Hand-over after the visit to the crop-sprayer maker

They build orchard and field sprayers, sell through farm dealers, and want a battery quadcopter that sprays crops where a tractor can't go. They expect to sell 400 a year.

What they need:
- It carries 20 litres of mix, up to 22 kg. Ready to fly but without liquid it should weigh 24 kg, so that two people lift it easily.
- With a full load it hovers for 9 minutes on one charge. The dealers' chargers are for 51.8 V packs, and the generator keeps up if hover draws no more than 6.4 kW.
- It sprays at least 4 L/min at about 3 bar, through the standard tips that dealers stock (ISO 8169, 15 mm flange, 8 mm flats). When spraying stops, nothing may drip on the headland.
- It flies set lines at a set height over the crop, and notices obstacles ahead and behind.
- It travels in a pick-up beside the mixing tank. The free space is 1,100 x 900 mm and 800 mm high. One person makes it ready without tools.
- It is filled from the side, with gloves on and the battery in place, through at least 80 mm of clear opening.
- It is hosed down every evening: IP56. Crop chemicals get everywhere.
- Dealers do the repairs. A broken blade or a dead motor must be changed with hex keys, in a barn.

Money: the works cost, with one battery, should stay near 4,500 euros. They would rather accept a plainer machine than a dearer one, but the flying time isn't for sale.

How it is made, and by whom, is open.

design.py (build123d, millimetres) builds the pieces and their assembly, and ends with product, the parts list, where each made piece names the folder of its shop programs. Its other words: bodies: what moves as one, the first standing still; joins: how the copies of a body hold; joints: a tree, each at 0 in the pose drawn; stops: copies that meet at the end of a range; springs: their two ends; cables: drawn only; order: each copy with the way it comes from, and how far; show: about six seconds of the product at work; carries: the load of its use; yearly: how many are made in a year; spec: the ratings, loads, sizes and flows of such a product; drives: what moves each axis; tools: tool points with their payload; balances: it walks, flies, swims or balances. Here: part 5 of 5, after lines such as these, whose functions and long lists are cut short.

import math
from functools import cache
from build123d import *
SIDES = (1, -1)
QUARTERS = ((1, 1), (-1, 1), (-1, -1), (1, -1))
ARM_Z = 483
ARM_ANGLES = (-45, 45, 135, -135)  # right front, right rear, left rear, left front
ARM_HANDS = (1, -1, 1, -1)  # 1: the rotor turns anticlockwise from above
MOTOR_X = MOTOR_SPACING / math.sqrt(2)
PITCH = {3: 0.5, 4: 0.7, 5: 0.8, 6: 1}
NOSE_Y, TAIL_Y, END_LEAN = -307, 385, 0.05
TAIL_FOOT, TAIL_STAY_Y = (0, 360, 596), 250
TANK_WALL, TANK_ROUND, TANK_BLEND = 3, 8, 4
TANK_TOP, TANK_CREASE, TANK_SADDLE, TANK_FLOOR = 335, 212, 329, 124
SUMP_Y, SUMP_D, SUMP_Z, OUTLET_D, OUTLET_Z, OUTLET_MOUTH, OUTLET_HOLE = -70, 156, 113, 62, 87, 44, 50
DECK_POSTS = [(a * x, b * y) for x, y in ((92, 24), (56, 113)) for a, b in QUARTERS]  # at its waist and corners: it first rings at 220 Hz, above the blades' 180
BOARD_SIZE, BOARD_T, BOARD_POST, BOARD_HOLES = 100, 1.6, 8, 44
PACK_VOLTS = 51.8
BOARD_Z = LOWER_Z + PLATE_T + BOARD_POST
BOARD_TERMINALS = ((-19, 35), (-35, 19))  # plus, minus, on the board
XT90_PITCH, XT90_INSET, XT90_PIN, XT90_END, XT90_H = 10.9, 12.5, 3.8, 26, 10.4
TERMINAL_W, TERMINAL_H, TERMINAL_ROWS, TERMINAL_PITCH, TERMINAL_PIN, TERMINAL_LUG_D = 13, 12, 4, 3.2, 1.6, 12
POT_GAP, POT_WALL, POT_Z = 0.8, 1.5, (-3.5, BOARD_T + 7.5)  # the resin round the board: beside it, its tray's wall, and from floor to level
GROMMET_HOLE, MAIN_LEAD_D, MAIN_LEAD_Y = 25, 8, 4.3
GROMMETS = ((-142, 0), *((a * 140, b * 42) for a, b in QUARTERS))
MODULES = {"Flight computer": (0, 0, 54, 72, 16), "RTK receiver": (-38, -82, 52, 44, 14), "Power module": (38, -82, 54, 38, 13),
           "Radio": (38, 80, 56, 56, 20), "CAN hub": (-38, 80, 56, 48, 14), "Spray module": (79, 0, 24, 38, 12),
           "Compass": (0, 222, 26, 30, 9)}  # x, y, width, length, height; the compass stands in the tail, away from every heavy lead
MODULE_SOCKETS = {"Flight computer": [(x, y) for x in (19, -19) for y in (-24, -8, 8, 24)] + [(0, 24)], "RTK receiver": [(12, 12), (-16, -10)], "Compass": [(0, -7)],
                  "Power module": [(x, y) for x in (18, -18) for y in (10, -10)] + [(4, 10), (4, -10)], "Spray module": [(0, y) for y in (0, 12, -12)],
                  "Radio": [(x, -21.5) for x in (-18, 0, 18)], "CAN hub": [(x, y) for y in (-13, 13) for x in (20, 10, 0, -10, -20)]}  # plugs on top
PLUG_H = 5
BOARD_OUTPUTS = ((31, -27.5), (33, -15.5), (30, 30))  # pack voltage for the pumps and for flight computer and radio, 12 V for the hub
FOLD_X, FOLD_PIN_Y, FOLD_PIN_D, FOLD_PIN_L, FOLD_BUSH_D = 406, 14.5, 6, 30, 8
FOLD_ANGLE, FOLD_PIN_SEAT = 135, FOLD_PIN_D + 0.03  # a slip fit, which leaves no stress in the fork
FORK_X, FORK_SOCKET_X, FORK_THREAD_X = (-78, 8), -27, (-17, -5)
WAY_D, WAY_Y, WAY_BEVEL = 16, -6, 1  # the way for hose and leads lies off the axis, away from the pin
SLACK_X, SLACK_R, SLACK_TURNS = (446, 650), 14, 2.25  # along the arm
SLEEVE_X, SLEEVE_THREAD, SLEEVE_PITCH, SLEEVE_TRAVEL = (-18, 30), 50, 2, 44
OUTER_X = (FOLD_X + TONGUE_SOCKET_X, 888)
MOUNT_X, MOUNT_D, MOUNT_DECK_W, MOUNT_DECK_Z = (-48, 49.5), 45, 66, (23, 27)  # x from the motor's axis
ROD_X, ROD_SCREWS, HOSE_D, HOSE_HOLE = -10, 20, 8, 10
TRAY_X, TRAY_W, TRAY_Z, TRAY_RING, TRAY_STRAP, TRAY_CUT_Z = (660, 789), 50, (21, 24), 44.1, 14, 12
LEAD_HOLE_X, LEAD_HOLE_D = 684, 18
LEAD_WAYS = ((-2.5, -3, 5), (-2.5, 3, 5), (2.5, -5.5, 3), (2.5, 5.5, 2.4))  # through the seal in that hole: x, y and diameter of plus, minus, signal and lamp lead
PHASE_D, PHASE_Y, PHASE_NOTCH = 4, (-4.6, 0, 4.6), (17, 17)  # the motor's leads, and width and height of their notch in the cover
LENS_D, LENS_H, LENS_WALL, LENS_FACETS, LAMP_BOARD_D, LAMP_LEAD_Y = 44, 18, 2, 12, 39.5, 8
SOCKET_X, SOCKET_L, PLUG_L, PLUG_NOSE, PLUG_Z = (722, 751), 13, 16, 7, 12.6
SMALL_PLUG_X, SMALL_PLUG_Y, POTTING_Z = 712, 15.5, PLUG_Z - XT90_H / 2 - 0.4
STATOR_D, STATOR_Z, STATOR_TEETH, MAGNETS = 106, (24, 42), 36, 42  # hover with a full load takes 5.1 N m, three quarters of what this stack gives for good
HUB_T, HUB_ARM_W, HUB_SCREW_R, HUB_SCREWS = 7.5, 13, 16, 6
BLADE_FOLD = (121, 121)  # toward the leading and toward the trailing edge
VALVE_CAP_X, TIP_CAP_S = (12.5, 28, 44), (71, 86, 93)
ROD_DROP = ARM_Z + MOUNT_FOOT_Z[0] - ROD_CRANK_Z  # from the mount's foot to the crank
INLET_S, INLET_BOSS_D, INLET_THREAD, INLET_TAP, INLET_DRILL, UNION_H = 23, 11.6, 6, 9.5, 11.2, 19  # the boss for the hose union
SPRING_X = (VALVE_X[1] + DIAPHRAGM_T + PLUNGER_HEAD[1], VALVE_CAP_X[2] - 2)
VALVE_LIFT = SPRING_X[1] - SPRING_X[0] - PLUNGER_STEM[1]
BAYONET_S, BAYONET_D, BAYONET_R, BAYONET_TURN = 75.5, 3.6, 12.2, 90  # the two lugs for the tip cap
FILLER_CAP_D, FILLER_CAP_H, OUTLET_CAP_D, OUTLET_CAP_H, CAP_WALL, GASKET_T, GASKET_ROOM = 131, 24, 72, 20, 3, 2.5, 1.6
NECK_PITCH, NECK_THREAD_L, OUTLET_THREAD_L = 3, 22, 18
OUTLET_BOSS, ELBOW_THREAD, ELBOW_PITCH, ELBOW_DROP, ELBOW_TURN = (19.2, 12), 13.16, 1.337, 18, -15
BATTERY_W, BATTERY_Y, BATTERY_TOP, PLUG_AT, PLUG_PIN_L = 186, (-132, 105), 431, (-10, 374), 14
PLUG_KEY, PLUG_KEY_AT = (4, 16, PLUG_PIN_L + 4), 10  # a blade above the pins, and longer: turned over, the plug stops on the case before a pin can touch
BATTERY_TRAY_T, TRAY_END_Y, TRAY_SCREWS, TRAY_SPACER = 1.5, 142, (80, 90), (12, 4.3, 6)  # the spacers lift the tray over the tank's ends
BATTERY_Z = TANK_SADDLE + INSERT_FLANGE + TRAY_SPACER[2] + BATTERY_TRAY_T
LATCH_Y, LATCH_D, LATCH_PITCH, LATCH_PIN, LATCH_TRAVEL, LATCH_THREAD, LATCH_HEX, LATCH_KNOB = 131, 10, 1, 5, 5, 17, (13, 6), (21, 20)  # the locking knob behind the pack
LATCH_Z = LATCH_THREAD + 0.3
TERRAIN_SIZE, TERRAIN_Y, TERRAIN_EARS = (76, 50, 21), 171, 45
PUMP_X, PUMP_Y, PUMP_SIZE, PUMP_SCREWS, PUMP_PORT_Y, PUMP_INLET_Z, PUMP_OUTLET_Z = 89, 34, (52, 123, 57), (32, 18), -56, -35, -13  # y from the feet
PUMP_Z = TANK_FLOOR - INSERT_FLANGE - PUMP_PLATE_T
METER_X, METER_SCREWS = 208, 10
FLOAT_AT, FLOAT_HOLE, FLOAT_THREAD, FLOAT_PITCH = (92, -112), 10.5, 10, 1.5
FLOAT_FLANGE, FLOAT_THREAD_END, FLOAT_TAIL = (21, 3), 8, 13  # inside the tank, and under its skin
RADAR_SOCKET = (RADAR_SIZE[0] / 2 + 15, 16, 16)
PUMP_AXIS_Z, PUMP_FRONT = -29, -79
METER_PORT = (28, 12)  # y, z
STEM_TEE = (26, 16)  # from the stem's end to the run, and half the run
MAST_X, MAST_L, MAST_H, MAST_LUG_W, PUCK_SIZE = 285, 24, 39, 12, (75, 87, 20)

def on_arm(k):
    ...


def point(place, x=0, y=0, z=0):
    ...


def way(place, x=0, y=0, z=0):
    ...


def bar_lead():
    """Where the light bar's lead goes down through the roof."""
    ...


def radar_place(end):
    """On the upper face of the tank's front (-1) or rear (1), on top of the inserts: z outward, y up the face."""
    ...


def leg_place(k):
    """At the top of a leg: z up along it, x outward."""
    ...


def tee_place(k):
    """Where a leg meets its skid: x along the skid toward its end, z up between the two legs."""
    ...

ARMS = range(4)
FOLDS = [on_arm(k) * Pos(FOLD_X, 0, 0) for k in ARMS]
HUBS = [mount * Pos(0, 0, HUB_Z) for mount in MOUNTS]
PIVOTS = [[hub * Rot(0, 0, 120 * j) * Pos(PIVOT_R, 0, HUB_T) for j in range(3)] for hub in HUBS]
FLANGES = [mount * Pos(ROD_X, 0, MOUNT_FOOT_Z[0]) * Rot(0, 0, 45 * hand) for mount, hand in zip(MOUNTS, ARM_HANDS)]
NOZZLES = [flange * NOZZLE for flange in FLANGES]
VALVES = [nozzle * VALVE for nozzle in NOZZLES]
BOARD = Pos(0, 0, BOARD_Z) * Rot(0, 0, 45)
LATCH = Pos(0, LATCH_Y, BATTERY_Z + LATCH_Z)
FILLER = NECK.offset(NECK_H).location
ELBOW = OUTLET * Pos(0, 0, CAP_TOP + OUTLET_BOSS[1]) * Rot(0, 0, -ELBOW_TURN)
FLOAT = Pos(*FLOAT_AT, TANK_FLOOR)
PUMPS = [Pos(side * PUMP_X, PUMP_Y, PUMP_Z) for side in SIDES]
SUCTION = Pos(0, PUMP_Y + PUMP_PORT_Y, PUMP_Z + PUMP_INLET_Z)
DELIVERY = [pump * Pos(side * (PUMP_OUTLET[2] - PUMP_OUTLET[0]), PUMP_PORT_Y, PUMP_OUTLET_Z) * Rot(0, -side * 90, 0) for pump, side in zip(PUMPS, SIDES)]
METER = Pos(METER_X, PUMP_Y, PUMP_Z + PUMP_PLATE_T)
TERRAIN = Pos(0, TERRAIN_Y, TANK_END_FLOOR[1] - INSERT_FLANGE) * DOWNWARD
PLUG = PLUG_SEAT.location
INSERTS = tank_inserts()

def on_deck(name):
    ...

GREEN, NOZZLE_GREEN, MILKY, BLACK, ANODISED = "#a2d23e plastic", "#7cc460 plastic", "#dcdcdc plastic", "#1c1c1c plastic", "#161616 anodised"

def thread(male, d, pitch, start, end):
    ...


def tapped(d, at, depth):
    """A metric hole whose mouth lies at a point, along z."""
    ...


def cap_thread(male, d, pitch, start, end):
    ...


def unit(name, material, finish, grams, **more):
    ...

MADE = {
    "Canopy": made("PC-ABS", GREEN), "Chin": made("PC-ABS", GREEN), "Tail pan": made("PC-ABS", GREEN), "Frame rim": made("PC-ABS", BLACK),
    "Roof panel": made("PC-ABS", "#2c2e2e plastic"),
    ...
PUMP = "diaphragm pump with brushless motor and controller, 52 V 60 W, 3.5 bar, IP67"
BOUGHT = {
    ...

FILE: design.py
    "Battery": unit("lithium polymer pack 14S 51.8 V 20 Ah, 20C 400 A, with protection board, fuse and thermistor", "PC-ABS case, pouch cells", "#8aa83a plastic", 6700,
                    threads=[thread(False, LATCH_D, LATCH_PITCH, (0, LATCH_Y, LATCH_Z), (0, LATCH_Y, 0))]),
    "Battery plug": unit("keyed anti-spark battery plug, two unequal poles, 250 A, 400 A peak", "nylon, gold-plated brass", BLACK, 60),
    "Radar": unit("obstacle radar 24 GHz, 12 V 3 W, CAN, IP67", "PC", "#242424 plastic", 150),
    "Terrain radar": unit("terrain radar 24 GHz, 12 V 2 W, CAN, IP67", "PC", "#242424 plastic", 95),
    "Pump": unit(PUMP, "nylon, aluminium", BLACK, 308), "Pump rotor": unit(PUMP, "steel, magnets", "steel", 80),
    "Flow meter": unit("turbine flow meter 5 to 18 V, 0.5 to 10 L/min, 12 mm push-in", "acetal", BLACK, 40, threads=[tapped(3, (0, side * METER_SCREWS, 0), 5.5) for side in SIDES]),
    "Float switch": unit("float switch M10 for mounting through a floor, reed contact, IP68", "PP", "white plastic", 8, threads=cap_thread(True, FLOAT_THREAD, FLOAT_PITCH, TANK_WALL, -FLOAT_THREAD_END)),
    "Float gasket": unit("flat sealing washer 10 x 20 x 2", "rubber FKM", "black rubber", 0.9),
    "Float nut": unit("flanged lock nut M10, 14 across flats", "PA6-GF30", BLACK, 1.2, threads=cap_thread(False, FLOAT_THREAD, FLOAT_PITCH, 0, 6)),
    "Suction tee": unit("push-in tee for 12 mm hose", "acetal", BLACK, 16), "Delivery tee": unit("push-in stem tee for 8 mm hose", "acetal", BLACK, 8),
    "Outlet elbow": unit("push-in elbow G1/4 with its sealing ring, for 12 mm hose", "acetal", BLACK, 18, threads=[thread(True, ELBOW_THREAD, ELBOW_PITCH, (0, 0, 0), (0, 0, -8))]),
    "Outlet plug": unit("push-in blanking plug 8 mm", "acetal", BLACK, 1.2), "Inlet plug": unit("push-in blanking plug 12 mm", "acetal", BLACK, 2.4),
    "Hose union": unit("push-on union M6 for 8 x 5 hose, with its nut and sealing ring", "stainless steel 316", "steel", 9, threads=cap_thread(True, INLET_THREAD, PITCH[INLET_THREAD], 0, -8)),
    "Filler strainer": unit("basket strainer 100 x 60, 30 mesh", "PP", "white plastic", 20),
    "Outlet strainer": unit("basket strainer 44 x 40, 50 mesh", "PP", "white plastic", 6),
    "Vent valve": unit("umbrella and duckbill vent valve 22 mm, for a 4 mm hole in a 3 mm wall; lets air in at 0.2 kPa and out at 4 kPa", "rubber FKM", "black rubber", 0.6, flexible=True),
    "Nozzle screen": unit("nozzle strainer, 100 mesh, 15 mm flange", "PP", "white plastic", 1),
    "Spray tip": unit("ceramic flat fan tip 110 degrees, 1.1 L/min at 3 bar, ISO 8169, 15 mm flange, 8 mm flats", "acetal, ceramic", NOZZLE_GREEN, 3),
}


def nth(name, k, each=1):
    """The names of the k-th set of copies."""
    return [f"{name}-{k * each + n + 1}" for n in range(each)]


def one(name, k=0):
    return f"{name}-{k + 1}"


def all_of(name, count):
    return nth(name, 0, count)


def sets(k, counts):
    return [copy for name, each in counts.items() for copy in nth(name, k, each)]


def blade_name(k, j):
    return one("Blade CCW" if ARM_HANDS[k] > 0 else "Blade CW", 3 * (k // 2) + j)


ON_FOLDING_ARM = {"Fold tongue": 1, "Fold bush": 2, "Outer tube": 1, "Controller tray": 1, "Lead sleeve": 1, "Motor controller": 1, "Controller screw": 4,
                  "Power plug": 1, "Phase plug": 1, "Cover gasket": 1, "Phase grommet": 1, "Controller cover": 1, "Cover screw": 4,
                  "Motor mount": 1, "Mount pin": 1, "Mount screw": 2, "Lamp board": 1, "Lamp lens": 1, "Motor base": 1, "Motor screw": 4,
                  "Stator": 1, "Winding": 1, "Circlip": 2, "Preload washer": 1, "Bearing outer ring": 2, "Hose sleeve": 1, "Rod flange": 1, "Flange washer": 4, "Flange screw": 4, "Drop rod": 1, "Rod liner": 1, "Elbow sleeve": 1, "Rod screw": 2,
                  "Nozzle body": 1, "Nozzle screw": 2, "Hose union": 1, "Diaphragm": 1, "Valve spring": 1, "Valve cap": 1, "Nozzle screen": 1, "Tip gasket": 1, "Spray tip": 1, "Tip cap": 1}
ON_ROTOR = {"Motor bell": 1, "Magnet ring": 1, "Balancing putty": 1, "Motor shaft": 1, "Bearing inner ring": 2, "Bearing spacer": 1, "Shim ring": 1, "Shaft washer": 1, "Shaft screw": 1,
            "Rotor hub": 1, "Hub screw": HUB_SCREWS, "Pivot bush": 3, "Wave washer": 3, "Friction washer": 6, "Top plate": 1, "Pivot washer": 3, "Pivot bolt": 3}
CORNERS = ("right front", "right rear", "left rear", "left front")
FLANKS = ("right", "left")
FOLD, LOCK, ROTOR, ARM, CHECK = ([f"{corner} {what}" for corner in CORNERS] for what in ("fold", "lock", "rotor", "arm", "valve"))
BLADE = [[f"{corner} blade {j + 1}" for j in range(3)] for corner in CORNERS]
PUMP_DRIVE = [f"{flank} pump" for flank in FLANKS]

# To fold up: the sleeves come off their threads, two blades of each rotor swing round beside the third, and the rotor is turned to its place.
LOCK_TURNS = 360 * (FORK_THREAD_X[1] - SLEEVE_X[0]) / SLEEVE_PITCH
UNSCREWED = [{f"{lock}.turn": LOCK_TURNS, f"{lock}.slide": FORK_THREAD_X[1] - SLEEVE_X[0]} for lock in LOCK]
UNLOCKED = [{f"{lock}.slide": SLEEVE_TRAVEL} for lock in LOCK]
GATHERED = {BLADE[k][j]: turn for k in ARMS for j, turn in ((1, -120), (2, 120))}
PARKED = (195, 72, 195, 72)
SIDE_FOLD = 124  # the side arms stop where their blades lie beside the others'

bodies = {"frame": ["Lower plate-1"], "filler cap": ["Filler cap-1", "Vent valve-1", "Filler gasket-1"],
          "battery": ["Battery-1", "Battery latch-1"], "battery knob": ["Battery knob-1"], "battery plug": ["Battery plug-1"]}
joints = [{"name": "filler cap", "type": "screw", "on": "frame", "moves": "filler cap", "at": point(FILLER), "axis": way(FILLER, z=1), "pitch": NECK_PITCH,
           "range": [0, 360 * FILLER_CAP_H / NECK_PITCH], "comes_out": True},
          {"name": "battery", "type": "slide", "on": "frame", "moves": "battery", "at": (0, 0, BATTERY_Z), "axis": (0, 1, 0), "range": [0, TRAY_END_Y - BATTERY_Y[0]], "comes_out": True,
           "holds_by": ["Battery knob-1", "Battery tray-1"], "after": {"battery knob": LATCH_TRAVEL}},
          {"name": "battery knob", "type": "slide", "on": "battery", "moves": "battery knob", "at": point(LATCH), "axis": (0, 0, 1), "range": [0, LATCH_TRAVEL]},
          # its sprung contacts hold it; a hand pulls it out before the pack moves, and it stays with the frame on its leads
          {"name": "battery plug", "type": "slide", "on": "frame", "moves": "battery plug", "at": point(PLUG), "axis": (-1, 0, 0), "range": [0, PLUG_KEY[2] + 2], "loose": True}]
stops, drives, springs = [{"joint": "battery", "at": 0, "between": ["Battery-1", "Battery tray-1"]}], [], []
joins = [["Roof panel-1", "Canopy-1", "glue"], ["Light bar-1", "Roof panel-1", "glue"], ["Antenna mast-1", "Stub-4", "clamp"],
         *([ball, plate, "snap"] for ball in all_of("Damping ball", 4) for plate in ("Deck-1", "Computer plate-1")),
         # the modules stick on two-sided tape, and can be peeled off to change them
         ["Flight computer-1", "Computer plate-1", "glue"], *([one(name), "Deck-1", "glue"] for name in list(MODULES)[1:]),
         *([copy, "Distribution board-1", "solder"] for copy in all_of("Arm connector", 4) + all_of("Battery terminal", 2)),
         *([copy, "Potting tray-1", "glue"] for copy in [*all_of("Board post", 4), "Potting-1"]),
         *([one("Terminal boot", n), one("Battery terminal", n), "press"] for n in range(2)),
         *([copy, "Frame rim-1", "press"] for copy in all_of("Rim insert", 4)),  # pushed in hot, so that the plastic flows into their knurls
         *([copy, "Tank-1", "press"] for copy in all_of("Tank insert", sum(map(len, INSERTS.values())))),  # pushed in hot like those of the rim
         *([copy, "Lower plate-1", "snap"] for copy in all_of("Grommet", len(GROMMETS))),
         ["Filler neck-1", "Tank-1", "weld"], ["Filler strainer-1", "Filler neck-1", "rests"], ["Outlet neck-1", "Tank-1", "weld"], ["Outlet strainer-1", "Outlet neck-1", "press"],
         ["Filler gasket-1", "Filler cap-1", "press"], ["Vent valve-1", "Filler cap-1", "snap"],
         ["Lead tie-1", "Grommet-1", "rests"]]  # it is the battery leads that hold it
for k in ARMS:
    outer_collar, hand = 2 * k + 1, ARM_HANDS[k]
    bodies[ARM[k]] = [*sets(k, ON_FOLDING_ARM), one("Clamp collar", outer_collar), *nth("Collar screw", outer_collar, 2), one("Fitting pin", outer_collar)]
    bodies[LOCK[k]] = [one("Lock sleeve", k), one("Lock ring", k)]
    bodies[ROTOR[k]] = sets(k, ON_ROTOR)
    bodies[CHECK[k]] = [one("Valve plunger", k)]
    joints += [
        # the sleeve locks the arm only when it is spread; folded, it swings freely, and the operator's own strap holds it on the road
        {"name": FOLD[k], "type": "hinge", "on": "frame", "moves": ARM[k], "at": point(FOLDS[k], 0, FOLD_PIN_Y), "axis": (0, 0, 1), "range": [0, FOLD_ANGLE],
         "holds_by": [one("Lock sleeve", k), one("Fold fork", k)], "after": {**UNLOCKED[k], **GATHERED, ROTOR[k]: PARKED[k]}},
        # the sleeve runs on its thread for the first turns and slides after them; the O-ring's drag keeps it from turning back
        {"name": LOCK[k], "type": "turn-slide", "on": ARM[k], "moves": LOCK[k], "at": point(FOLDS[k]), "axis": way(FOLDS[k], x=1), "range": [0, SLEEVE_TRAVEL],
         "holds_by": [one("Lock ring", k), one("Fold tongue", k)]},
        {"name": ROTOR[k], "type": "hinge", "on": ARM[k], "moves": ROTOR[k], "at": point(HUBS[k]), "axis": (0, 0, 1)},
        # the liquid lifts the diaphragm, and that the plunger; the diaphragm is drawn flat and stays so
        {"name": CHECK[k], "type": "slide", "on": ARM[k], "moves": CHECK[k], "at": point(VALVES[k], z=SPRING_X[0]), "axis": way(VALVES[k], z=1), "range": [0, VALVE_LIFT], "holds_by": "load"}]
    stops += [{"joint": CHECK[k], "at": at, "between": [one("Valve plunger", k), one(other, k)]} for at, other in ((0, "Diaphragm"), (VALVE_LIFT, "Valve cap"))]
    springs.append({"copy": one("Valve spring", k), "from": [CHECK[k], point(VALVES[k], z=SPRING_X[0])], "to": [ARM[k], point(VALVES[k], z=SPRING_X[1])]})
    stops += [{"joint": FOLD[k], "at": at, "between": [one("Fold tongue", k), one("Fold fork", k)]} for at in (0, FOLD_ANGLE)]
    drives.append({"joint": ROTOR[k], "by": [one("Stator", k), one("Magnet ring", k)], "rated": 6.8, "peak": 12, "speed": 6 * 3600})
    for j in range(3):
        bodies[BLADE[k][j]] = [blade_name(k, j)]
        forward, back = BLADE_FOLD[::hand]
        joints.append({"name": BLADE[k][j], "type": "hinge", "on": ROTOR[k], "moves": BLADE[k][j], "at": point(PIVOTS[k][j]), "axis": (0, 0, 1), "range": [-back, forward],
                       "holds_by": [one("Friction washer", 6 * k + 2 * j + 1), blade_name(k, j)]})
    joins += [[one(a, k), one(b, k), how] for a, b, how in (
        ("Fold fork", "Stub", "clamp"), ("Fold tongue", "Outer tube", "clamp"), ("Stub sleeve", "Stub", "press"), ("Connector boot", "Arm connector", "press"),
        ("Fold pin", "Fold fork", "glue"),  # retaining compound, which also seals the crevice
        ("Elbow sleeve", "Drop rod", "glue"), ("Power plug", "Motor controller", "press"), ("Phase plug", "Motor controller", "press"),
        ("Controller tray", "Outer tube", "glue"), ("Lead sleeve", "Controller tray", "press"), ("Motor mount", "Outer tube", "clamp"), ("Mount pin", "Motor mount", "press"),
        ("Lamp board", "Outer tube", "glue"), ("Lamp lens", "Motor mount", "glue"),  # bedded in silicone, so that both can be twisted out and changed
        ("Stator", "Motor base", "glue"), ("Magnet ring", "Motor bell", "glue"), ("Balancing putty", "Motor bell", "glue"), ("Motor shaft", "Motor bell", "press"),
        ("Hose sleeve", "Motor mount", "press"), ("Leg socket", "Leg", "clamp"), ("Leg pin", "Leg socket", "press"), ("Tank bracket", "Leg", "clamp"), ("Skid tee", "Leg", "clamp"))]
    skid = one("Skid", int(QUARTERS[k][0] < 0))
    joins += [[one("Clamp collar", 2 * k), one("Fold fork", k), "clamp"], [one("Clamp collar", outer_collar), one("Fold tongue", k), "clamp"],
              *([bush, one("Fold tongue", k), "press"] for bush in nth("Fold bush", k, 2)),
              *([one("Fitting pin", n), one("Clamp collar", n), "press"] for n in (2 * k, outer_collar)),
              *([pin, one(half, k), "press"] for pin, half in zip(nth("Root pin", k, 2), ("Root saddle", "Root cap"))),
              [one("Bearing outer ring", 2 * k), one("Motor base", k), "press"], *([ring, one("Motor shaft", k), "press"] for ring in nth("Bearing inner ring", k, 2)),
              [one("Skid tee", k), skid, "glue"], [one("Skid sleeve", k), skid, "press"], [one("Skid plug", k), skid, "press"]]
for n, name in enumerate(PUMP_DRIVE):
    bodies[name] = [one("Pump rotor", n)]
    joints.append({"name": name, "type": "hinge", "on": "frame", "moves": name, "at": point(PUMPS[n], z=PUMP_AXIS_Z), "axis": (0, 1, 0)})
    drives.append({"joint": name, "by": [one("Pump", n), one("Pump rotor", n)], "rated": 0.15, "peak": 0.3, "speed": 6 * 3000})
    # push-in ports: a toothed collet grips the pipe, stem or plug, and an O-ring seals it
    joins += [*([one(part, n), one("Pump", n), "press"] for part in ("Suction pipe", "Delivery tee", "Outlet plug", "Inlet plug")), [one("Suction pipe", n), "Suction tee-1", "press"]]


# ---- Order of assembly
ABOVE, BELOW = (0, 0, 1), (0, 0, -1)


def put(names, way=ABOVE, travel=70, **more):
    return {"put": [names] if isinstance(names, str) else names, "from": way, "travel": travel, **more}


def group(name, steps, way=ABOVE, travel=70):
    return [{"group": name, "steps": steps}, put("@" + name, way, travel)]


def from_both_sides(name, k, place):
    return [put(screw, way(place, x=side), 30) for screw, side in zip(nth(name, k, 2), SIDES)]


def motor_steps(k):
    """With its shaft and magnet ring in, the bell runs on a balancing machine and is trimmed with putty to half of ROTOR_UNBALANCE."""
    bell = [put(one("Motor bell", k)), put(one("Motor shaft", k)), put(one("Magnet ring", k), BELOW), {"put": [one("Balancing putty", k)], "in_place": "poured"}, put(one("Shim ring", k), BELOW)]
    lower, upper = ([one("Bearing outer ring", n), one("Bearing inner ring", n)] for n in (2 * k, 2 * k + 1))
    return [put(one("Motor base", k)), put(one("Circlip", 2 * k), BELOW), put(one("Circlip", 2 * k + 1)), put(lower, BELOW), put(one("Bearing spacer", k)), put(one("Preload washer", k)), put(upper),
            put([one("Stator", k), one("Winding", k)]), *group(f"{CORNERS[k]} bell", bell), put(one("Shaft washer", k), BELOW), put(one("Shaft screw", k), BELOW)]


def nozzle_steps(k):
    down, valve = way(NOZZLES[k], z=-1), way(VALVES[k], z=1)
    cap = [put(one("Tip cap", k)), *(put(one(name, k), way(NOZZLES[k], z=1), 40) for name in ("Spray tip", "Tip gasket"))]
    return [put(one("Nozzle body", k)), put(one("Hose union", k), way(NOZZLES[k], z=1)), *(put(one(name, k), valve) for name in ("Diaphragm", "Valve plunger", "Valve spring", "Valve cap")),
            put(one("Nozzle screen", k), down, 40), {"group": f"{CORNERS[k]} tip", "steps": cap}, put(f"@{CORNERS[k]} tip", down, 40, turn={"at": point(NOZZLES[k]), "axis": down, "angle": BAYONET_TURN})]


def arm_steps(k):
    out, inward, aside = way(FOLDS[k], x=1), way(FOLDS[k], x=-1), way(FOLDS[k], y=-1)
    tongue = [put(one("Fold tongue", k)), put(one("Fold bush", 2 * k + 1)), put(one("Fold bush", 2 * k))]
    sleeve = [put(one("Lock sleeve", k)), put(one("Lock ring", k), out, 30)]
    return [put(one("Fold fork", k)), *group(f"{CORNERS[k]} tongue", tongue, out), put(one("Fold pin", k)), *group(f"{CORNERS[k]} sleeve", sleeve, out, 130),
            put(one("Clamp collar", 2 * k), inward), put(one("Clamp collar", 2 * k + 1), out), put(one("Stub", k), inward), put(one("Outer tube", k), out, 90),
            put(nth("Fitting pin", k, 2), way(FOLDS[k], y=1), 20), put(nth("Collar screw", k, 4)), put(one("Controller tray", k), out, 250), put(one("Motor mount", k), out, 120), put(one("Mount pin", k)), put(nth("Mount screw", k, 2), aside),
            put(one("Lamp board", k), out), put(one("Lamp lens", k), out),
            put(one("Lead sleeve", k)), put(one("Motor controller", k)), put(nth("Controller screw", k, 4)), put(one("Cover gasket", k)),
            *({"put": [one(name, k)], "path": [way(FOLDS[k], x=side * (PLUG_NOSE + 1)), (0, 0, 40)]} for name, side in (("Phase plug", 1), ("Power plug", -1))),
            put(one("Phase grommet", k)), put(one("Controller cover", k)), put(nth("Cover screw", k, 4)),
            *group(f"{CORNERS[k]} motor", motor_steps(k)), put(nth("Motor screw", k, 4), BELOW),
            put(one("Hose sleeve", k), BELOW), put(one("Rod flange", k), BELOW), put(nth("Flange washer", k, 4), BELOW), put(nth("Flange screw", k, 4), BELOW),
            *group(f"{CORNERS[k]} rod", [put(one("Drop rod", k)), put(one("Rod liner", k)), {"put": [one("Elbow sleeve", k)], "along": one("Drop rod", k)}], BELOW), *from_both_sides("Rod screw", k, FLANGES[k]),
            *group(f"{CORNERS[k]} nozzle", nozzle_steps(k), way(NOZZLES[k], z=-1)), *from_both_sides("Nozzle screw", k, NOZZLES[k]),
            *([put("Antenna mast-1", inward, 220), put("Mast screw-1", aside)] if k == 3 else []), put(one("Stub sleeve", k), inward, 20)]


def rotor_steps(k):
    """The three blades are one matched set, and are only ever changed as a set. The finished rotor is run up, and trimmed in its blades' root slots to ROTOR_UNBALANCE."""
    washers = nth("Friction washer", k, 6)
    return [put(one("Rotor hub", k)), put(nth("Hub screw", k, HUB_SCREWS)), put(nth("Pivot bush", k, 3)), put(nth("Wave washer", k, 3)), put(washers[::2]),
            put([blade_name(k, j) for j in range(3)]), put(washers[1::2]), put(one("Top plate", k)), put(nth("Pivot washer", k, 3)), put(nth("Pivot bolt", k, 3))]


def tank_steps():
    pumps = [put("Suction tee-1")]
    for n, side in enumerate(SIDES):
        pump = [put([one("Pump", n), one("Pump rotor", n)]), put(one("Delivery tee", n), (-side, 0, 0)), put([one("Outlet plug", n), one("Inlet plug", n)], (side, 0, 0))]
        pumps += [put(one("Suction pipe", n), (side, 0, 0)), *group(f"{FLANKS[n]} pump", pump, (side, 0, 0))]
    pumps += [put("Pump plate-1"), put(all_of("Pump screw", 8), BELOW), put("Flow meter-1"), put(all_of("Meter screw", 2), BELOW)]
    steps = [put("Tank-1"), put("Filler neck-1", way(FILLER, z=1)), *(put(one("Tank insert", n), way(place, z=1), 30) for n, place in enumerate(sum(INSERTS.values(), []))),
             put(all_of("Lug sleeve", 4), BELOW, 100),
             # the float switch goes in by the sump's opening, drawn to its hole by its own lead
             {"group": "float", "steps": [put("Float switch-1"), put("Float gasket-1", BELOW)]},
             {"put": ["@float"], "path": [(0, 0, 25), (-FLOAT_AT[0], SUMP_Y - FLOAT_AT[1], 0), (0, 0, -120)]}, put("Float nut-1", BELOW),
             put(all_of("Tray spacer", 4)), put("Battery tray-1"), put(all_of("Tray washer", 4)), put(all_of("Tray screw", 4)),
             *(put(f"Outlet {name}-1", BELOW) for name in ("neck", "strainer", "gasket", "cap", "elbow")),
             *group("pump unit", pumps, BELOW, 100), *(put(all_of(name, 2), BELOW) for name in ("Pump plate washer", "Pump plate screw", "Sliding washer", "Shoulder screw")),
             put("Terrain radar-1", BELOW), put(nth("Radar washer", 4, 2), BELOW), put(nth("Radar screw", 4, 2), BELOW)]
    for n, end in enumerate(SIDES):
        steps += [put(names, way(radar_place(end), z=1)) for names in (one("Radar", n), nth("Radar washer", n, 4), nth("Radar screw", n, 4))]
    return steps


def gear_steps():
    """Legs first, then the tank from below, and last the skids."""
    steps = []
    for k in ARMS:
        down, aside = way(leg_place(k), z=-1), way(leg_place(k), y=1)
        steps += [put(one("Leg", k), down), put(one("Leg pin", k), aside, 30), put(one("Socket clamp screw", k), aside, 30),
                  put(one("Tank bracket", k), down, 260), put(nth("Bracket screw", k, 2), aside, 30)]
    steps += [*group("tank", tank_steps(), BELOW, 400), put(all_of("Tank bolt", 4), BELOW)]
    for k in ARMS:
        steps += [put(one("Skid tee", k), way(leg_place(k), z=-1)), put(one("Tee screw", k), way(tee_place(k), y=1), 30), put(one("Tee nut", k), way(tee_place(k), y=-1), 30)]
    steps.append(put(all_of("Skid", 2), (0, 1, 0), 600))
    return steps + [put(one(name, k), way(tee_place(k), x=1), 130) for k in ARMS for name in ("Skid sleeve", "Skid plug")]


board_steps = [put("Potting tray-1"), put(all_of("Board post", 4)),
               *group("board", [put("Distribution board-1"), put(all_of("Arm connector", 4) + all_of("Battery terminal", 2))]), put(nth("Board screw", 1, 4)),
               {"put": ["Potting-1"], "in_place": "poured"}, *(put(one("Connector boot", k), way(on_arm(k), x=1), 40) for k in ARMS)]
rim_steps = [put("Frame rim-1"), *(put(one("Rim insert", k), (QUARTERS[k][0], 0, 0), 20) for k in ARMS)]
upper_steps = [put("Upper plate-1"), put(all_of("Deck post", len(DECK_POSTS))), put(nth("Deck screw", 0, len(DECK_POSTS)), BELOW)]
chin_steps = [put("Chin-1"), put(["Camera-1", "Camera lens-1", *all_of("Camera lamp", 2)]), put(all_of("Well screw", 2), BELOW)]
pan_steps = [put("Tail pan-1"), put("Tail lamp-1"), put("Well screw-3", BELOW)]
canopy_steps = [put("Canopy-1"), put("Roof panel-1", travel=130), put("Light bar-1")]
order = [
    put("Lower plate-1"), put(all_of("Grommet", len(GROMMETS))), put(all_of("Leg socket", 4), BELOW), put(all_of("Socket screw", 16)),
    *(step for k in ARMS for step in group(f"{CORNERS[k]} saddle", [put(one("Root saddle", k)), put(one("Root pin", 2 * k), BELOW)])), put(all_of("Saddle screw", 16), BELOW),
    *group("potted board", board_steps), put(nth("Board screw", 0, 4), BELOW), put(all_of("Terminal boot", 2)),
    {"put": ["Lead tie-1"], "in_place": "tied"},
    *group("rim", rim_steps), put(all_of("Rim screw", 4), BELOW),
    *(step for k in ARMS for step in group(ARM[k], arm_steps(k))),
    *(step for k in ARMS for step in group(f"{CORNERS[k]} root cap", [put(one("Root cap", k)), put(one("Root pin", 2 * k + 1))])),
    *group("upper plate", upper_steps), put(all_of("Root bolt", 16)),
    *group("deck", [put("Deck-1"), put(all_of("Damping ball", 4)), put("Computer plate-1")]), put(nth("Deck screw", 1, len(DECK_POSTS))), put([one(name) for name in MODULES]),
    *group("chin", chin_steps, BELOW, 220), *group("tail pan", pan_steps, BELOW, 260), put(all_of("Shell screw", 4), BELOW),
    put(all_of("Camera screw", 2)), put("Stay screw-1", BELOW), put("Stay nut-1"),
    *group("canopy", canopy_steps, travel=260), *(put(one("Skirt screw", k), (QUARTERS[k][0], 0, 0), 30) for k in ARMS),
    put("Antenna-1"), put(all_of("Antenna screw", 2), BELOW),
    *gear_steps(),
    put("Filler strainer-1", way(FILLER, z=1), 90),
    *group("filler cap", [put("Filler cap-1"), put(["Vent valve-1", "Filler gasket-1"], way(FILLER, z=-1), 40)], way(FILLER, z=1), 50),
    put("Battery-1", (0, 1, 0), 380), put(["Battery latch-1", "Battery knob-1"], travel=30), put("Battery plug-1", (-1, 0, 0), 30),
    *(step for k in ARMS for step in rotor_steps(k)),
]

# Rails:
#   51.8 V, 124 A in hover at 2,550 rpm, 340 A for seconds at 3,600 rpm: battery, keyed anti-spark plug (the isolator), two 6 AWG leads, distribution board.
#     From the board, an XT90 and two 10 AWG leads (30 A, 85 A peak) reach each motor controller, and end there in a second XT90, which is soldered on once they are drawn through the arm.
#     Four branches have fuses that break 1,500 A: 5 A for each pump, 2 A for the supply of flight computer and radio, and 2 A for the 12 V converter, so that no fault in the spray system stops either.
#     Each controller drives its motor by three 12 AWG phases in one keyed plug, and senses the rotor from them; there is no brake and no encoder.
#     The power module passes each pump (1.2 A, 2.7 A peak) its own feed, and its speed command in the same lead.
#   12 V, 3 A, for all that gets wet: the board's 160 V converter, behind a suppressor that clamps at 97 V, feeds the CAN hub (1.9 A). Its ports feed three radars, spray module, camera, light bar and tail lamp,
#     each cut off alone at 1 A. The spray module counts the flow meter's pulses, reads the float switch, and reports both to the flight computer through the hub.
#   12 V, 1.5 A: a converter in the power module feeds the radio with its fan (0.7 A) and nothing else; the camera's lead to the radio carries video only.
#   12 V, limited to 0.3 A: each controller's own output feeds its tip lamp, 0.06 A, whose board has a resettable fuse.
#   5 V, 5 A: the power module feeds the flight computer, and that the compass and the RTK receiver with its antenna.
#   The flight computer commands each controller by its own CAN lead, and reads voltage and current from it. To their sum it adds 0.16 kW for pumps and electronics; at 15% of the pack's charge it lands by itself. Disarming by radio stops all drives.
# Liquid: tank, outlet strainer, 12 mm hose, flow meter, two pumps, and from each two soft 8 x 5 polyurethane hoses to the nozzles; 4.5 L/min at 3.2 bar.
def run(d, corners, body="frame"):
    """Straight runs between corners, bent at 3.4 diameters."""
    points = [Vector(p) for p in corners]
    heads = [(b - a).normalized() for a, b in zip(points, points[1:])]
    through = [(points[0], heads[0])]
    for corner, before, after in zip(points[1:], heads, heads[1:]):
        reach = max(3.4 * d * math.tan(math.radians(before.get_angle(after)) / 2), 1.5 * d)
        through += [(corner - before * reach, before), (corner + after * reach, after)]
    return [[body, tuple(at), tuple(head)] for at, head in (*through, (points[-1], heads[-1]))]


def cable(d, finish, corners, body="frame"):
    return {"d": d, "finish": finish, "through": run(d, corners, body)}


def arm_cable(k, d, finish, inner, lane, outer):
    """From the frame through the fold's way, in its lane (y, z), and on in a slack coil that pays out as the arm folds.
    A braided sleeve binds the leads to the hose, whose spring draws them back; it is not drawn"""
    arm, (x0, x1), quarters = on_arm(k), SLACK_X, round(4 * SLACK_TURNS)
    sweep, coil = 2 * math.pi * SLACK_TURNS * SLACK_R / (x1 - x0), []
    for n in range(1, quarters):
        radial = Vector(0, *lane).normalized().rotate(Axis.X, 90 * n)
        coil.append([ARM[k], point(arm, *(radial * SLACK_R + Vector(x0 + (x1 - x0) * n / quarters, 0, 0))), way(arm, *(Vector(1, 0, 0) + Vector(sweep, 0, 0).cross(radial)).normalized())])
    y, z = WAY_Y + lane[0], lane[1]
    stub = run(d, [*inner, point(FOLDS[k], FORK_SOCKET_X - 30, y, z), point(FOLDS[k], -2, y, z)])
    tongue = run(d, [point(FOLDS[k], 2, y, z), point(arm, x0, y, z)], ARM[k])
    tube_end = run(d, [point(arm, *Vector(x1, *lane).rotate(Axis.X, 90 * quarters)), *outer], ARM[k])
    return {"d": d, "finish": finish, "through": stub + tongue + coil + tube_end}


def along(place, *points):
    return [point(place, *p) for p in points]


def into(name, n, top):
    """Down from a height into a module's plug."""
    x, y, z = point(on_deck(name), *MODULE_SOCKETS[name][n], MODULES[name][4] + PLUG_H)
    return [(x, y, top), (x, y, z)]


def out_of(name, n, top):
    return into(name, n, top)[::-1]


def past_tank(k, x, low):
    """Up between the tank's belly and a lug."""
    a, b = QUARTERS[k]
    return [(a * x, b * 89, low), (a * x, b * 89, 350)]


def through_grommet(k, dx, dy, top):
    a, b = QUARTERS[k]
    x, y = GROMMETS[k + 1]
    return [(x + a * dx, y + b * dy, 415), (x + a * dx, y + b * dy, top)]


def to_deck(k, dx, dy, top):
    """Through a grommet, and on through the window in the upper plate."""
    a, b = QUARTERS[k]
    return [*through_grommet(k, dx, dy, 475), (a * (120 + dx), b * (24 + dy), 500), (a * (120 + dx), b * (24 + dy), top)]


RED, DARK, PALE = "red rubber", "black rubber", "#e4e4e4 plastic"
POWER_Z, TERMINAL_Z = BOARD_Z + BOARD_T + XT90_H / 2 - ARM_Z, TRAY_Z[1] + PLUG_Z
cables = []
for side, finish, (x, y) in zip(SIDES, (RED, DARK), BOARD_TERMINALS):
    lug, (gx, _), lane = point(BOARD, x, y, BOARD_T + TERMINAL_H + MAIN_LEAD_D / 2), GROMMETS[0], side * MAIN_LEAD_Y
    cables.append(cable(MAIN_LEAD_D, finish, [(gx + 12, lane, PLUG_AT[1] + 15), (gx + 12, lane, 402), (gx, lane, 432), (gx, lane, lug[2] + 2), (-88, lug[1], lug[2]), (lug[0] - 6, lug[1], lug[2])]))
for k in ARMS:
    arm, quarter, hose_side = on_arm(k), (k - 1) % 4, math.copysign(1, ARM_ANGLES[k] % 180 - 90)
    a, b = QUARTERS[quarter]
    plus, minus, signal, lamp = ((LEAD_HOLE_X + x, y) for x, y, _ in LEAD_WAYS)
    for side, finish, rising in zip(SIDES, (RED, DARK), (plus, minus)):
        pole = -side * XT90_PITCH / 2
        cables.append(arm_cable(k, 5, finish, along(arm, (BOARD_SIZE / 2 + XT90_END, pole, POWER_Z), (150, pole, POWER_Z + 1), (260, 6 + pole / 2, -pole - 4)), (4.6, side * 2.6),
                                along(arm, (*rising, -5), (*rising, TERMINAL_Z), (SOCKET_X[0] - PLUG_L + 3, pole, TERMINAL_Z))))
    down_the_well = out_of("Flight computer", (1, 2, 6, 5)[k], 588) + [(a * 46, b * 14, 588), (a * 46, b * 14, ARM_Z + 12)]
    cables.append(arm_cable(k, 3, DARK, down_the_well + along(arm, (95, -hose_side * 7, 13), (150, -hose_side * 7, 13), (260, 0, 13)), (-0.6, 5.6),
                            along(arm, (*signal, -4), (*signal, TERMINAL_Z), (SMALL_PLUG_X - 8, -SMALL_PLUG_Y, TERMINAL_Z), (SMALL_PLUG_X, -SMALL_PLUG_Y, TERMINAL_Z))))
    for y in PHASE_Y:
        cables.append(cable(PHASE_D, DARK, along(arm, (SOCKET_X[1] + PLUG_L - 3, y, TERMINAL_Z), (794, y, TERMINAL_Z), (MOTOR_X - 41, y, MOUNT_DECK_Z[1] + STATOR_Z[0] - 5)), ARM[k]))
    cables.append(cable(2.4, DARK, along(arm, (SMALL_PLUG_X, SMALL_PLUG_Y, TERMINAL_Z), (SMALL_PLUG_X - 8, SMALL_PLUG_Y, TERMINAL_Z), (*lamp, TERMINAL_Z), (*lamp, 8), (OUTER_X[1], LAMP_LEAD_Y, 0)), ARM[k]))
    # delivery hose: from a pump's tee, past the tank, through the arm and down the rod to the nozzle's union
    mouth = point(DELIVERY[a < 0], 0, b * (STEM_TEE[1] - 10), STEM_TEE[0])
    under_tank = [(mouth[0], 89, mouth[2])] if b > 0 else [(mouth[0], -60, mouth[2]), (a * 110, -89, 114)]
    rise = [*past_tank(quarter, 162, 116), *through_grommet(quarter, -4.5, 0, ARM_Z + 4)]
    cables.append(arm_cable(k, HOSE_D, DARK, [mouth, *under_tank, *rise, *along(arm, (70, hose_side * 64, 8), (70, hose_side * 7, 4), (150, hose_side * 7, 4), (240, -8, 3))], (-3.8, 0),
                            along(arm, (680, 0, -11), (770, 0, 6), (MOTOR_X + ROD_X, 0, 6)) + [point(FLANGES[k], z=-ROD_DROP), point(NOZZLES[k], z=UNION_H - INLET_S - 9.5)]))
for n, side in enumerate(SIDES):
    cables.append(cable(4.5, DARK, [point(PUMPS[n], 0, PUMP_FRONT + PUMP_SIZE[1], -13), (side * PUMP_X, 98, 110), *past_tank(n, 171, 118), *to_deck(n, 4.5, 3, 584), *into("Power module", 2 * n + 1, 584)]))
    socket, quarter = radar_place(side) * Pos(RADAR_SOCKET), (1, 3)[n]
    a, b = QUARTERS[quarter]
    cables.append(cable(3, DARK, along(socket, (0, 0, 0), (14, 0, 0), (40, 34, -10), (64, 38, -12), (72, 54, -13)) + [(a * 135, b * 150, 339), (a * 156, b * 89, 339), *to_deck(quarter, 4, -3, 592), *into("CAN hub", 2 - 2 * n, 592)]))

cables += [
    cable(12, PALE, along(ELBOW, (10, 0, ELBOW_DROP), (50, 0, ELBOW_DROP)) + [(226, -88, 126), point(METER, 0, -48, METER_PORT[1]), point(METER, 0, -18, METER_PORT[1])]),
    cable(12, DARK, [point(METER, 0, 18, METER_PORT[1]), point(METER, 0, 78, METER_PORT[1]), (115, 112, PUMP_Z + PUMP_INLET_Z), point(SUCTION, y=134), point(SUCTION, y=12)]),
    cable(3, DARK, [point(METER, z=38), point(METER, z=50), (METER_X, 92, 173), *past_tank(0, 182, 176), *to_deck(0, 5, -4, 574), *into("Spray module", 1, 574)]),
    cable(3, DARK, [point(TERRAIN, 20, TERRAIN_SIZE[1] / 2, 11), (20, 133, 138), (60, 104, 119), *past_tank(0, 177, 121), *to_deck(0, 1.5, -6, 600), *into("CAN hub", 5, 600)]),
    cable(3, DARK, [point(FLOAT, z=-FLOAT_TAIL), point(FLOAT, z=-FLOAT_TAIL - 13), *past_tank(3, 172, 118), *to_deck(3, 4, 3, 574), *into("Spray module", 2, 574)]),
    cable(3, DARK, out_of("Spray module", 0, 604) + into("CAN hub", 1, 604)),
    cable(5, DARK, [point(BOARD, *BOARD_OUTPUTS[0], POT_Z[1]), point(BOARD, *BOARD_OUTPUTS[0], 40), (44, -3, 530), (44, -3, 590), *into("Power module", 0, 590)]),
    cable(3, DARK, [point(BOARD, *BOARD_OUTPUTS[1], POT_Z[1]), point(BOARD, *BOARD_OUTPUTS[1], 30), (54, 5, 525), (54, 5, 570), *into("Power module", 4, 570)]),
    cable(4, DARK, [point(BOARD, *BOARD_OUTPUTS[2], POT_Z[1]), point(BOARD, *BOARD_OUTPUTS[2], 56), (-52, 0, BOARD_Z + 56), (-52, 0, 580), *into("CAN hub", 4, 580)]),
    cable(3, DARK, out_of("Flight computer", 0, 588) + into("Power module", 2, 588)),
    cable(3, DARK, out_of("Flight computer", 3, 588) + into("Radio", 0, 588)),
    cable(3, DARK, out_of("Flight computer", 4, 588) + into("RTK receiver", 0, 588)),
    cable(3, DARK, out_of("Flight computer", 7, 588) + into("CAN hub", 3, 588)),
    cable(3, DARK, out_of("Flight computer", 8, 588) + [(0, 130, 588), (0, 160, 572), *into("Compass", 0, 572)]),
    cable(3, DARK, out_of("Power module", 5, 608) + into("Radio", 1, 608)),
    cable(3, DARK, [(-20, NOSE_Y + 41, 580), (-20, -220, 580), (-30, -130, 612), *into("CAN hub", 6, 612)]),
    cable(4, DARK, [(20, NOSE_Y + 41, 580), (20, -220, 580), (50, -130, 612), *into("Radio", 2, 612)]),
    cable(3, DARK, [(0, TAIL_FOOT[1] - 6, 613), (0, 330, 613), (-22, 210, 570), (-30, 150, 580), *into("CAN hub", 8, 580)]),
    cable(3, DARK, [bar_lead(), (0, bar_lead().Y, 618), *into("CAN hub", 9, 618)]),
    cable(3, DARK, along(on_arm(3), (262, -25, MAST_H), (262, -25, -7), (236, -25, -7), (228, -21, 14), (200, -8, 27), (178, 0, 36), (150, 0, 92)) + into("RTK receiver", 1, 575)),
]

product = {
    "name": "WillFly spraying quadcopter",
    "yearly": 400,
    "pieces": {**{name: {"folder": name.lower().replace(" ", "_"), **piece} for name, piece in MADE.items()}, **BOUGHT},
    "bodies": bodies, "joins": joins, "joints": joints, "stops": stops, "springs": springs, "drives": drives, "order": order, "cables": cables,
    "balances": True,
    "tools": [{"on": "Tank-1", "at": (0, 0, TANK_CREASE), "payload_kg": 22}],
    "carries": [{"on": ["Tank-1"], "newtons": 220}],
    # the shells only shed rain and spray, which drains through the grommets; IP56 rests on the potted board and its boots, the gasketed controller covers, the varnished lamp boards and the sealed units
    "spec": {"grams": 24000, "volts": PACK_VOLTS, "watts": 6400, "run_hours": 0.15, "ip": 56,
             "loads": [*({"on": base, "newtons": 245, "way": ABOVE} for base in all_of("Motor base", 4)), {"in": "Nozzle body-1", "bar": 3.5}],
             "flows": [{"of": "water", "bar": 0.03, "in": point(FILLER, z=-10), "out": point(ELBOW, 20, 0, ELBOW_DROP), "bore": 7},
                       {"of": "water", "bar": 3.5, "in": point(NOZZLES[0], z=-INLET_S), "out": point(NOZZLES[0], z=-TIP_CAP_S[1]), "open": {CHECK[0]: VALVE_LIFT}, "shut": {CHECK[0]: 0}, "bore": 1}]},
    "show": [
        {"move": {**{ROTOR[k]: 1440 * ARM_HANDS[k] for k in ARMS}, **dict.fromkeys(PUMP_DRIVE, 1080), **dict.fromkeys(CHECK, VALVE_LIFT)}, "light": True, "seconds": 3},
        {"move": {**dict.fromkeys(CHECK, 0), **GATHERED, **dict(move for lock in UNSCREWED for move in lock.items())}, "seconds": 1},
        {"move": {**dict(move for lock in UNLOCKED for move in lock.items()), **{ROTOR[k]: 1440 * ARM_HANDS[k] + PARKED[k] for k in ARMS[1::2]}}, "seconds": 0.4},
        {"move": {FOLD[k]: FOLD_ANGLE for k in ARMS[1::2]}, "seconds": 1},
        {"move": {ROTOR[k]: 1440 * ARM_HANDS[k] + PARKED[k] for k in ARMS[::2]}, "seconds": 0.5},
        {"move": {FOLD[k]: SIDE_FOLD for k in ARMS[::2]}, "seconds": 1}],
}
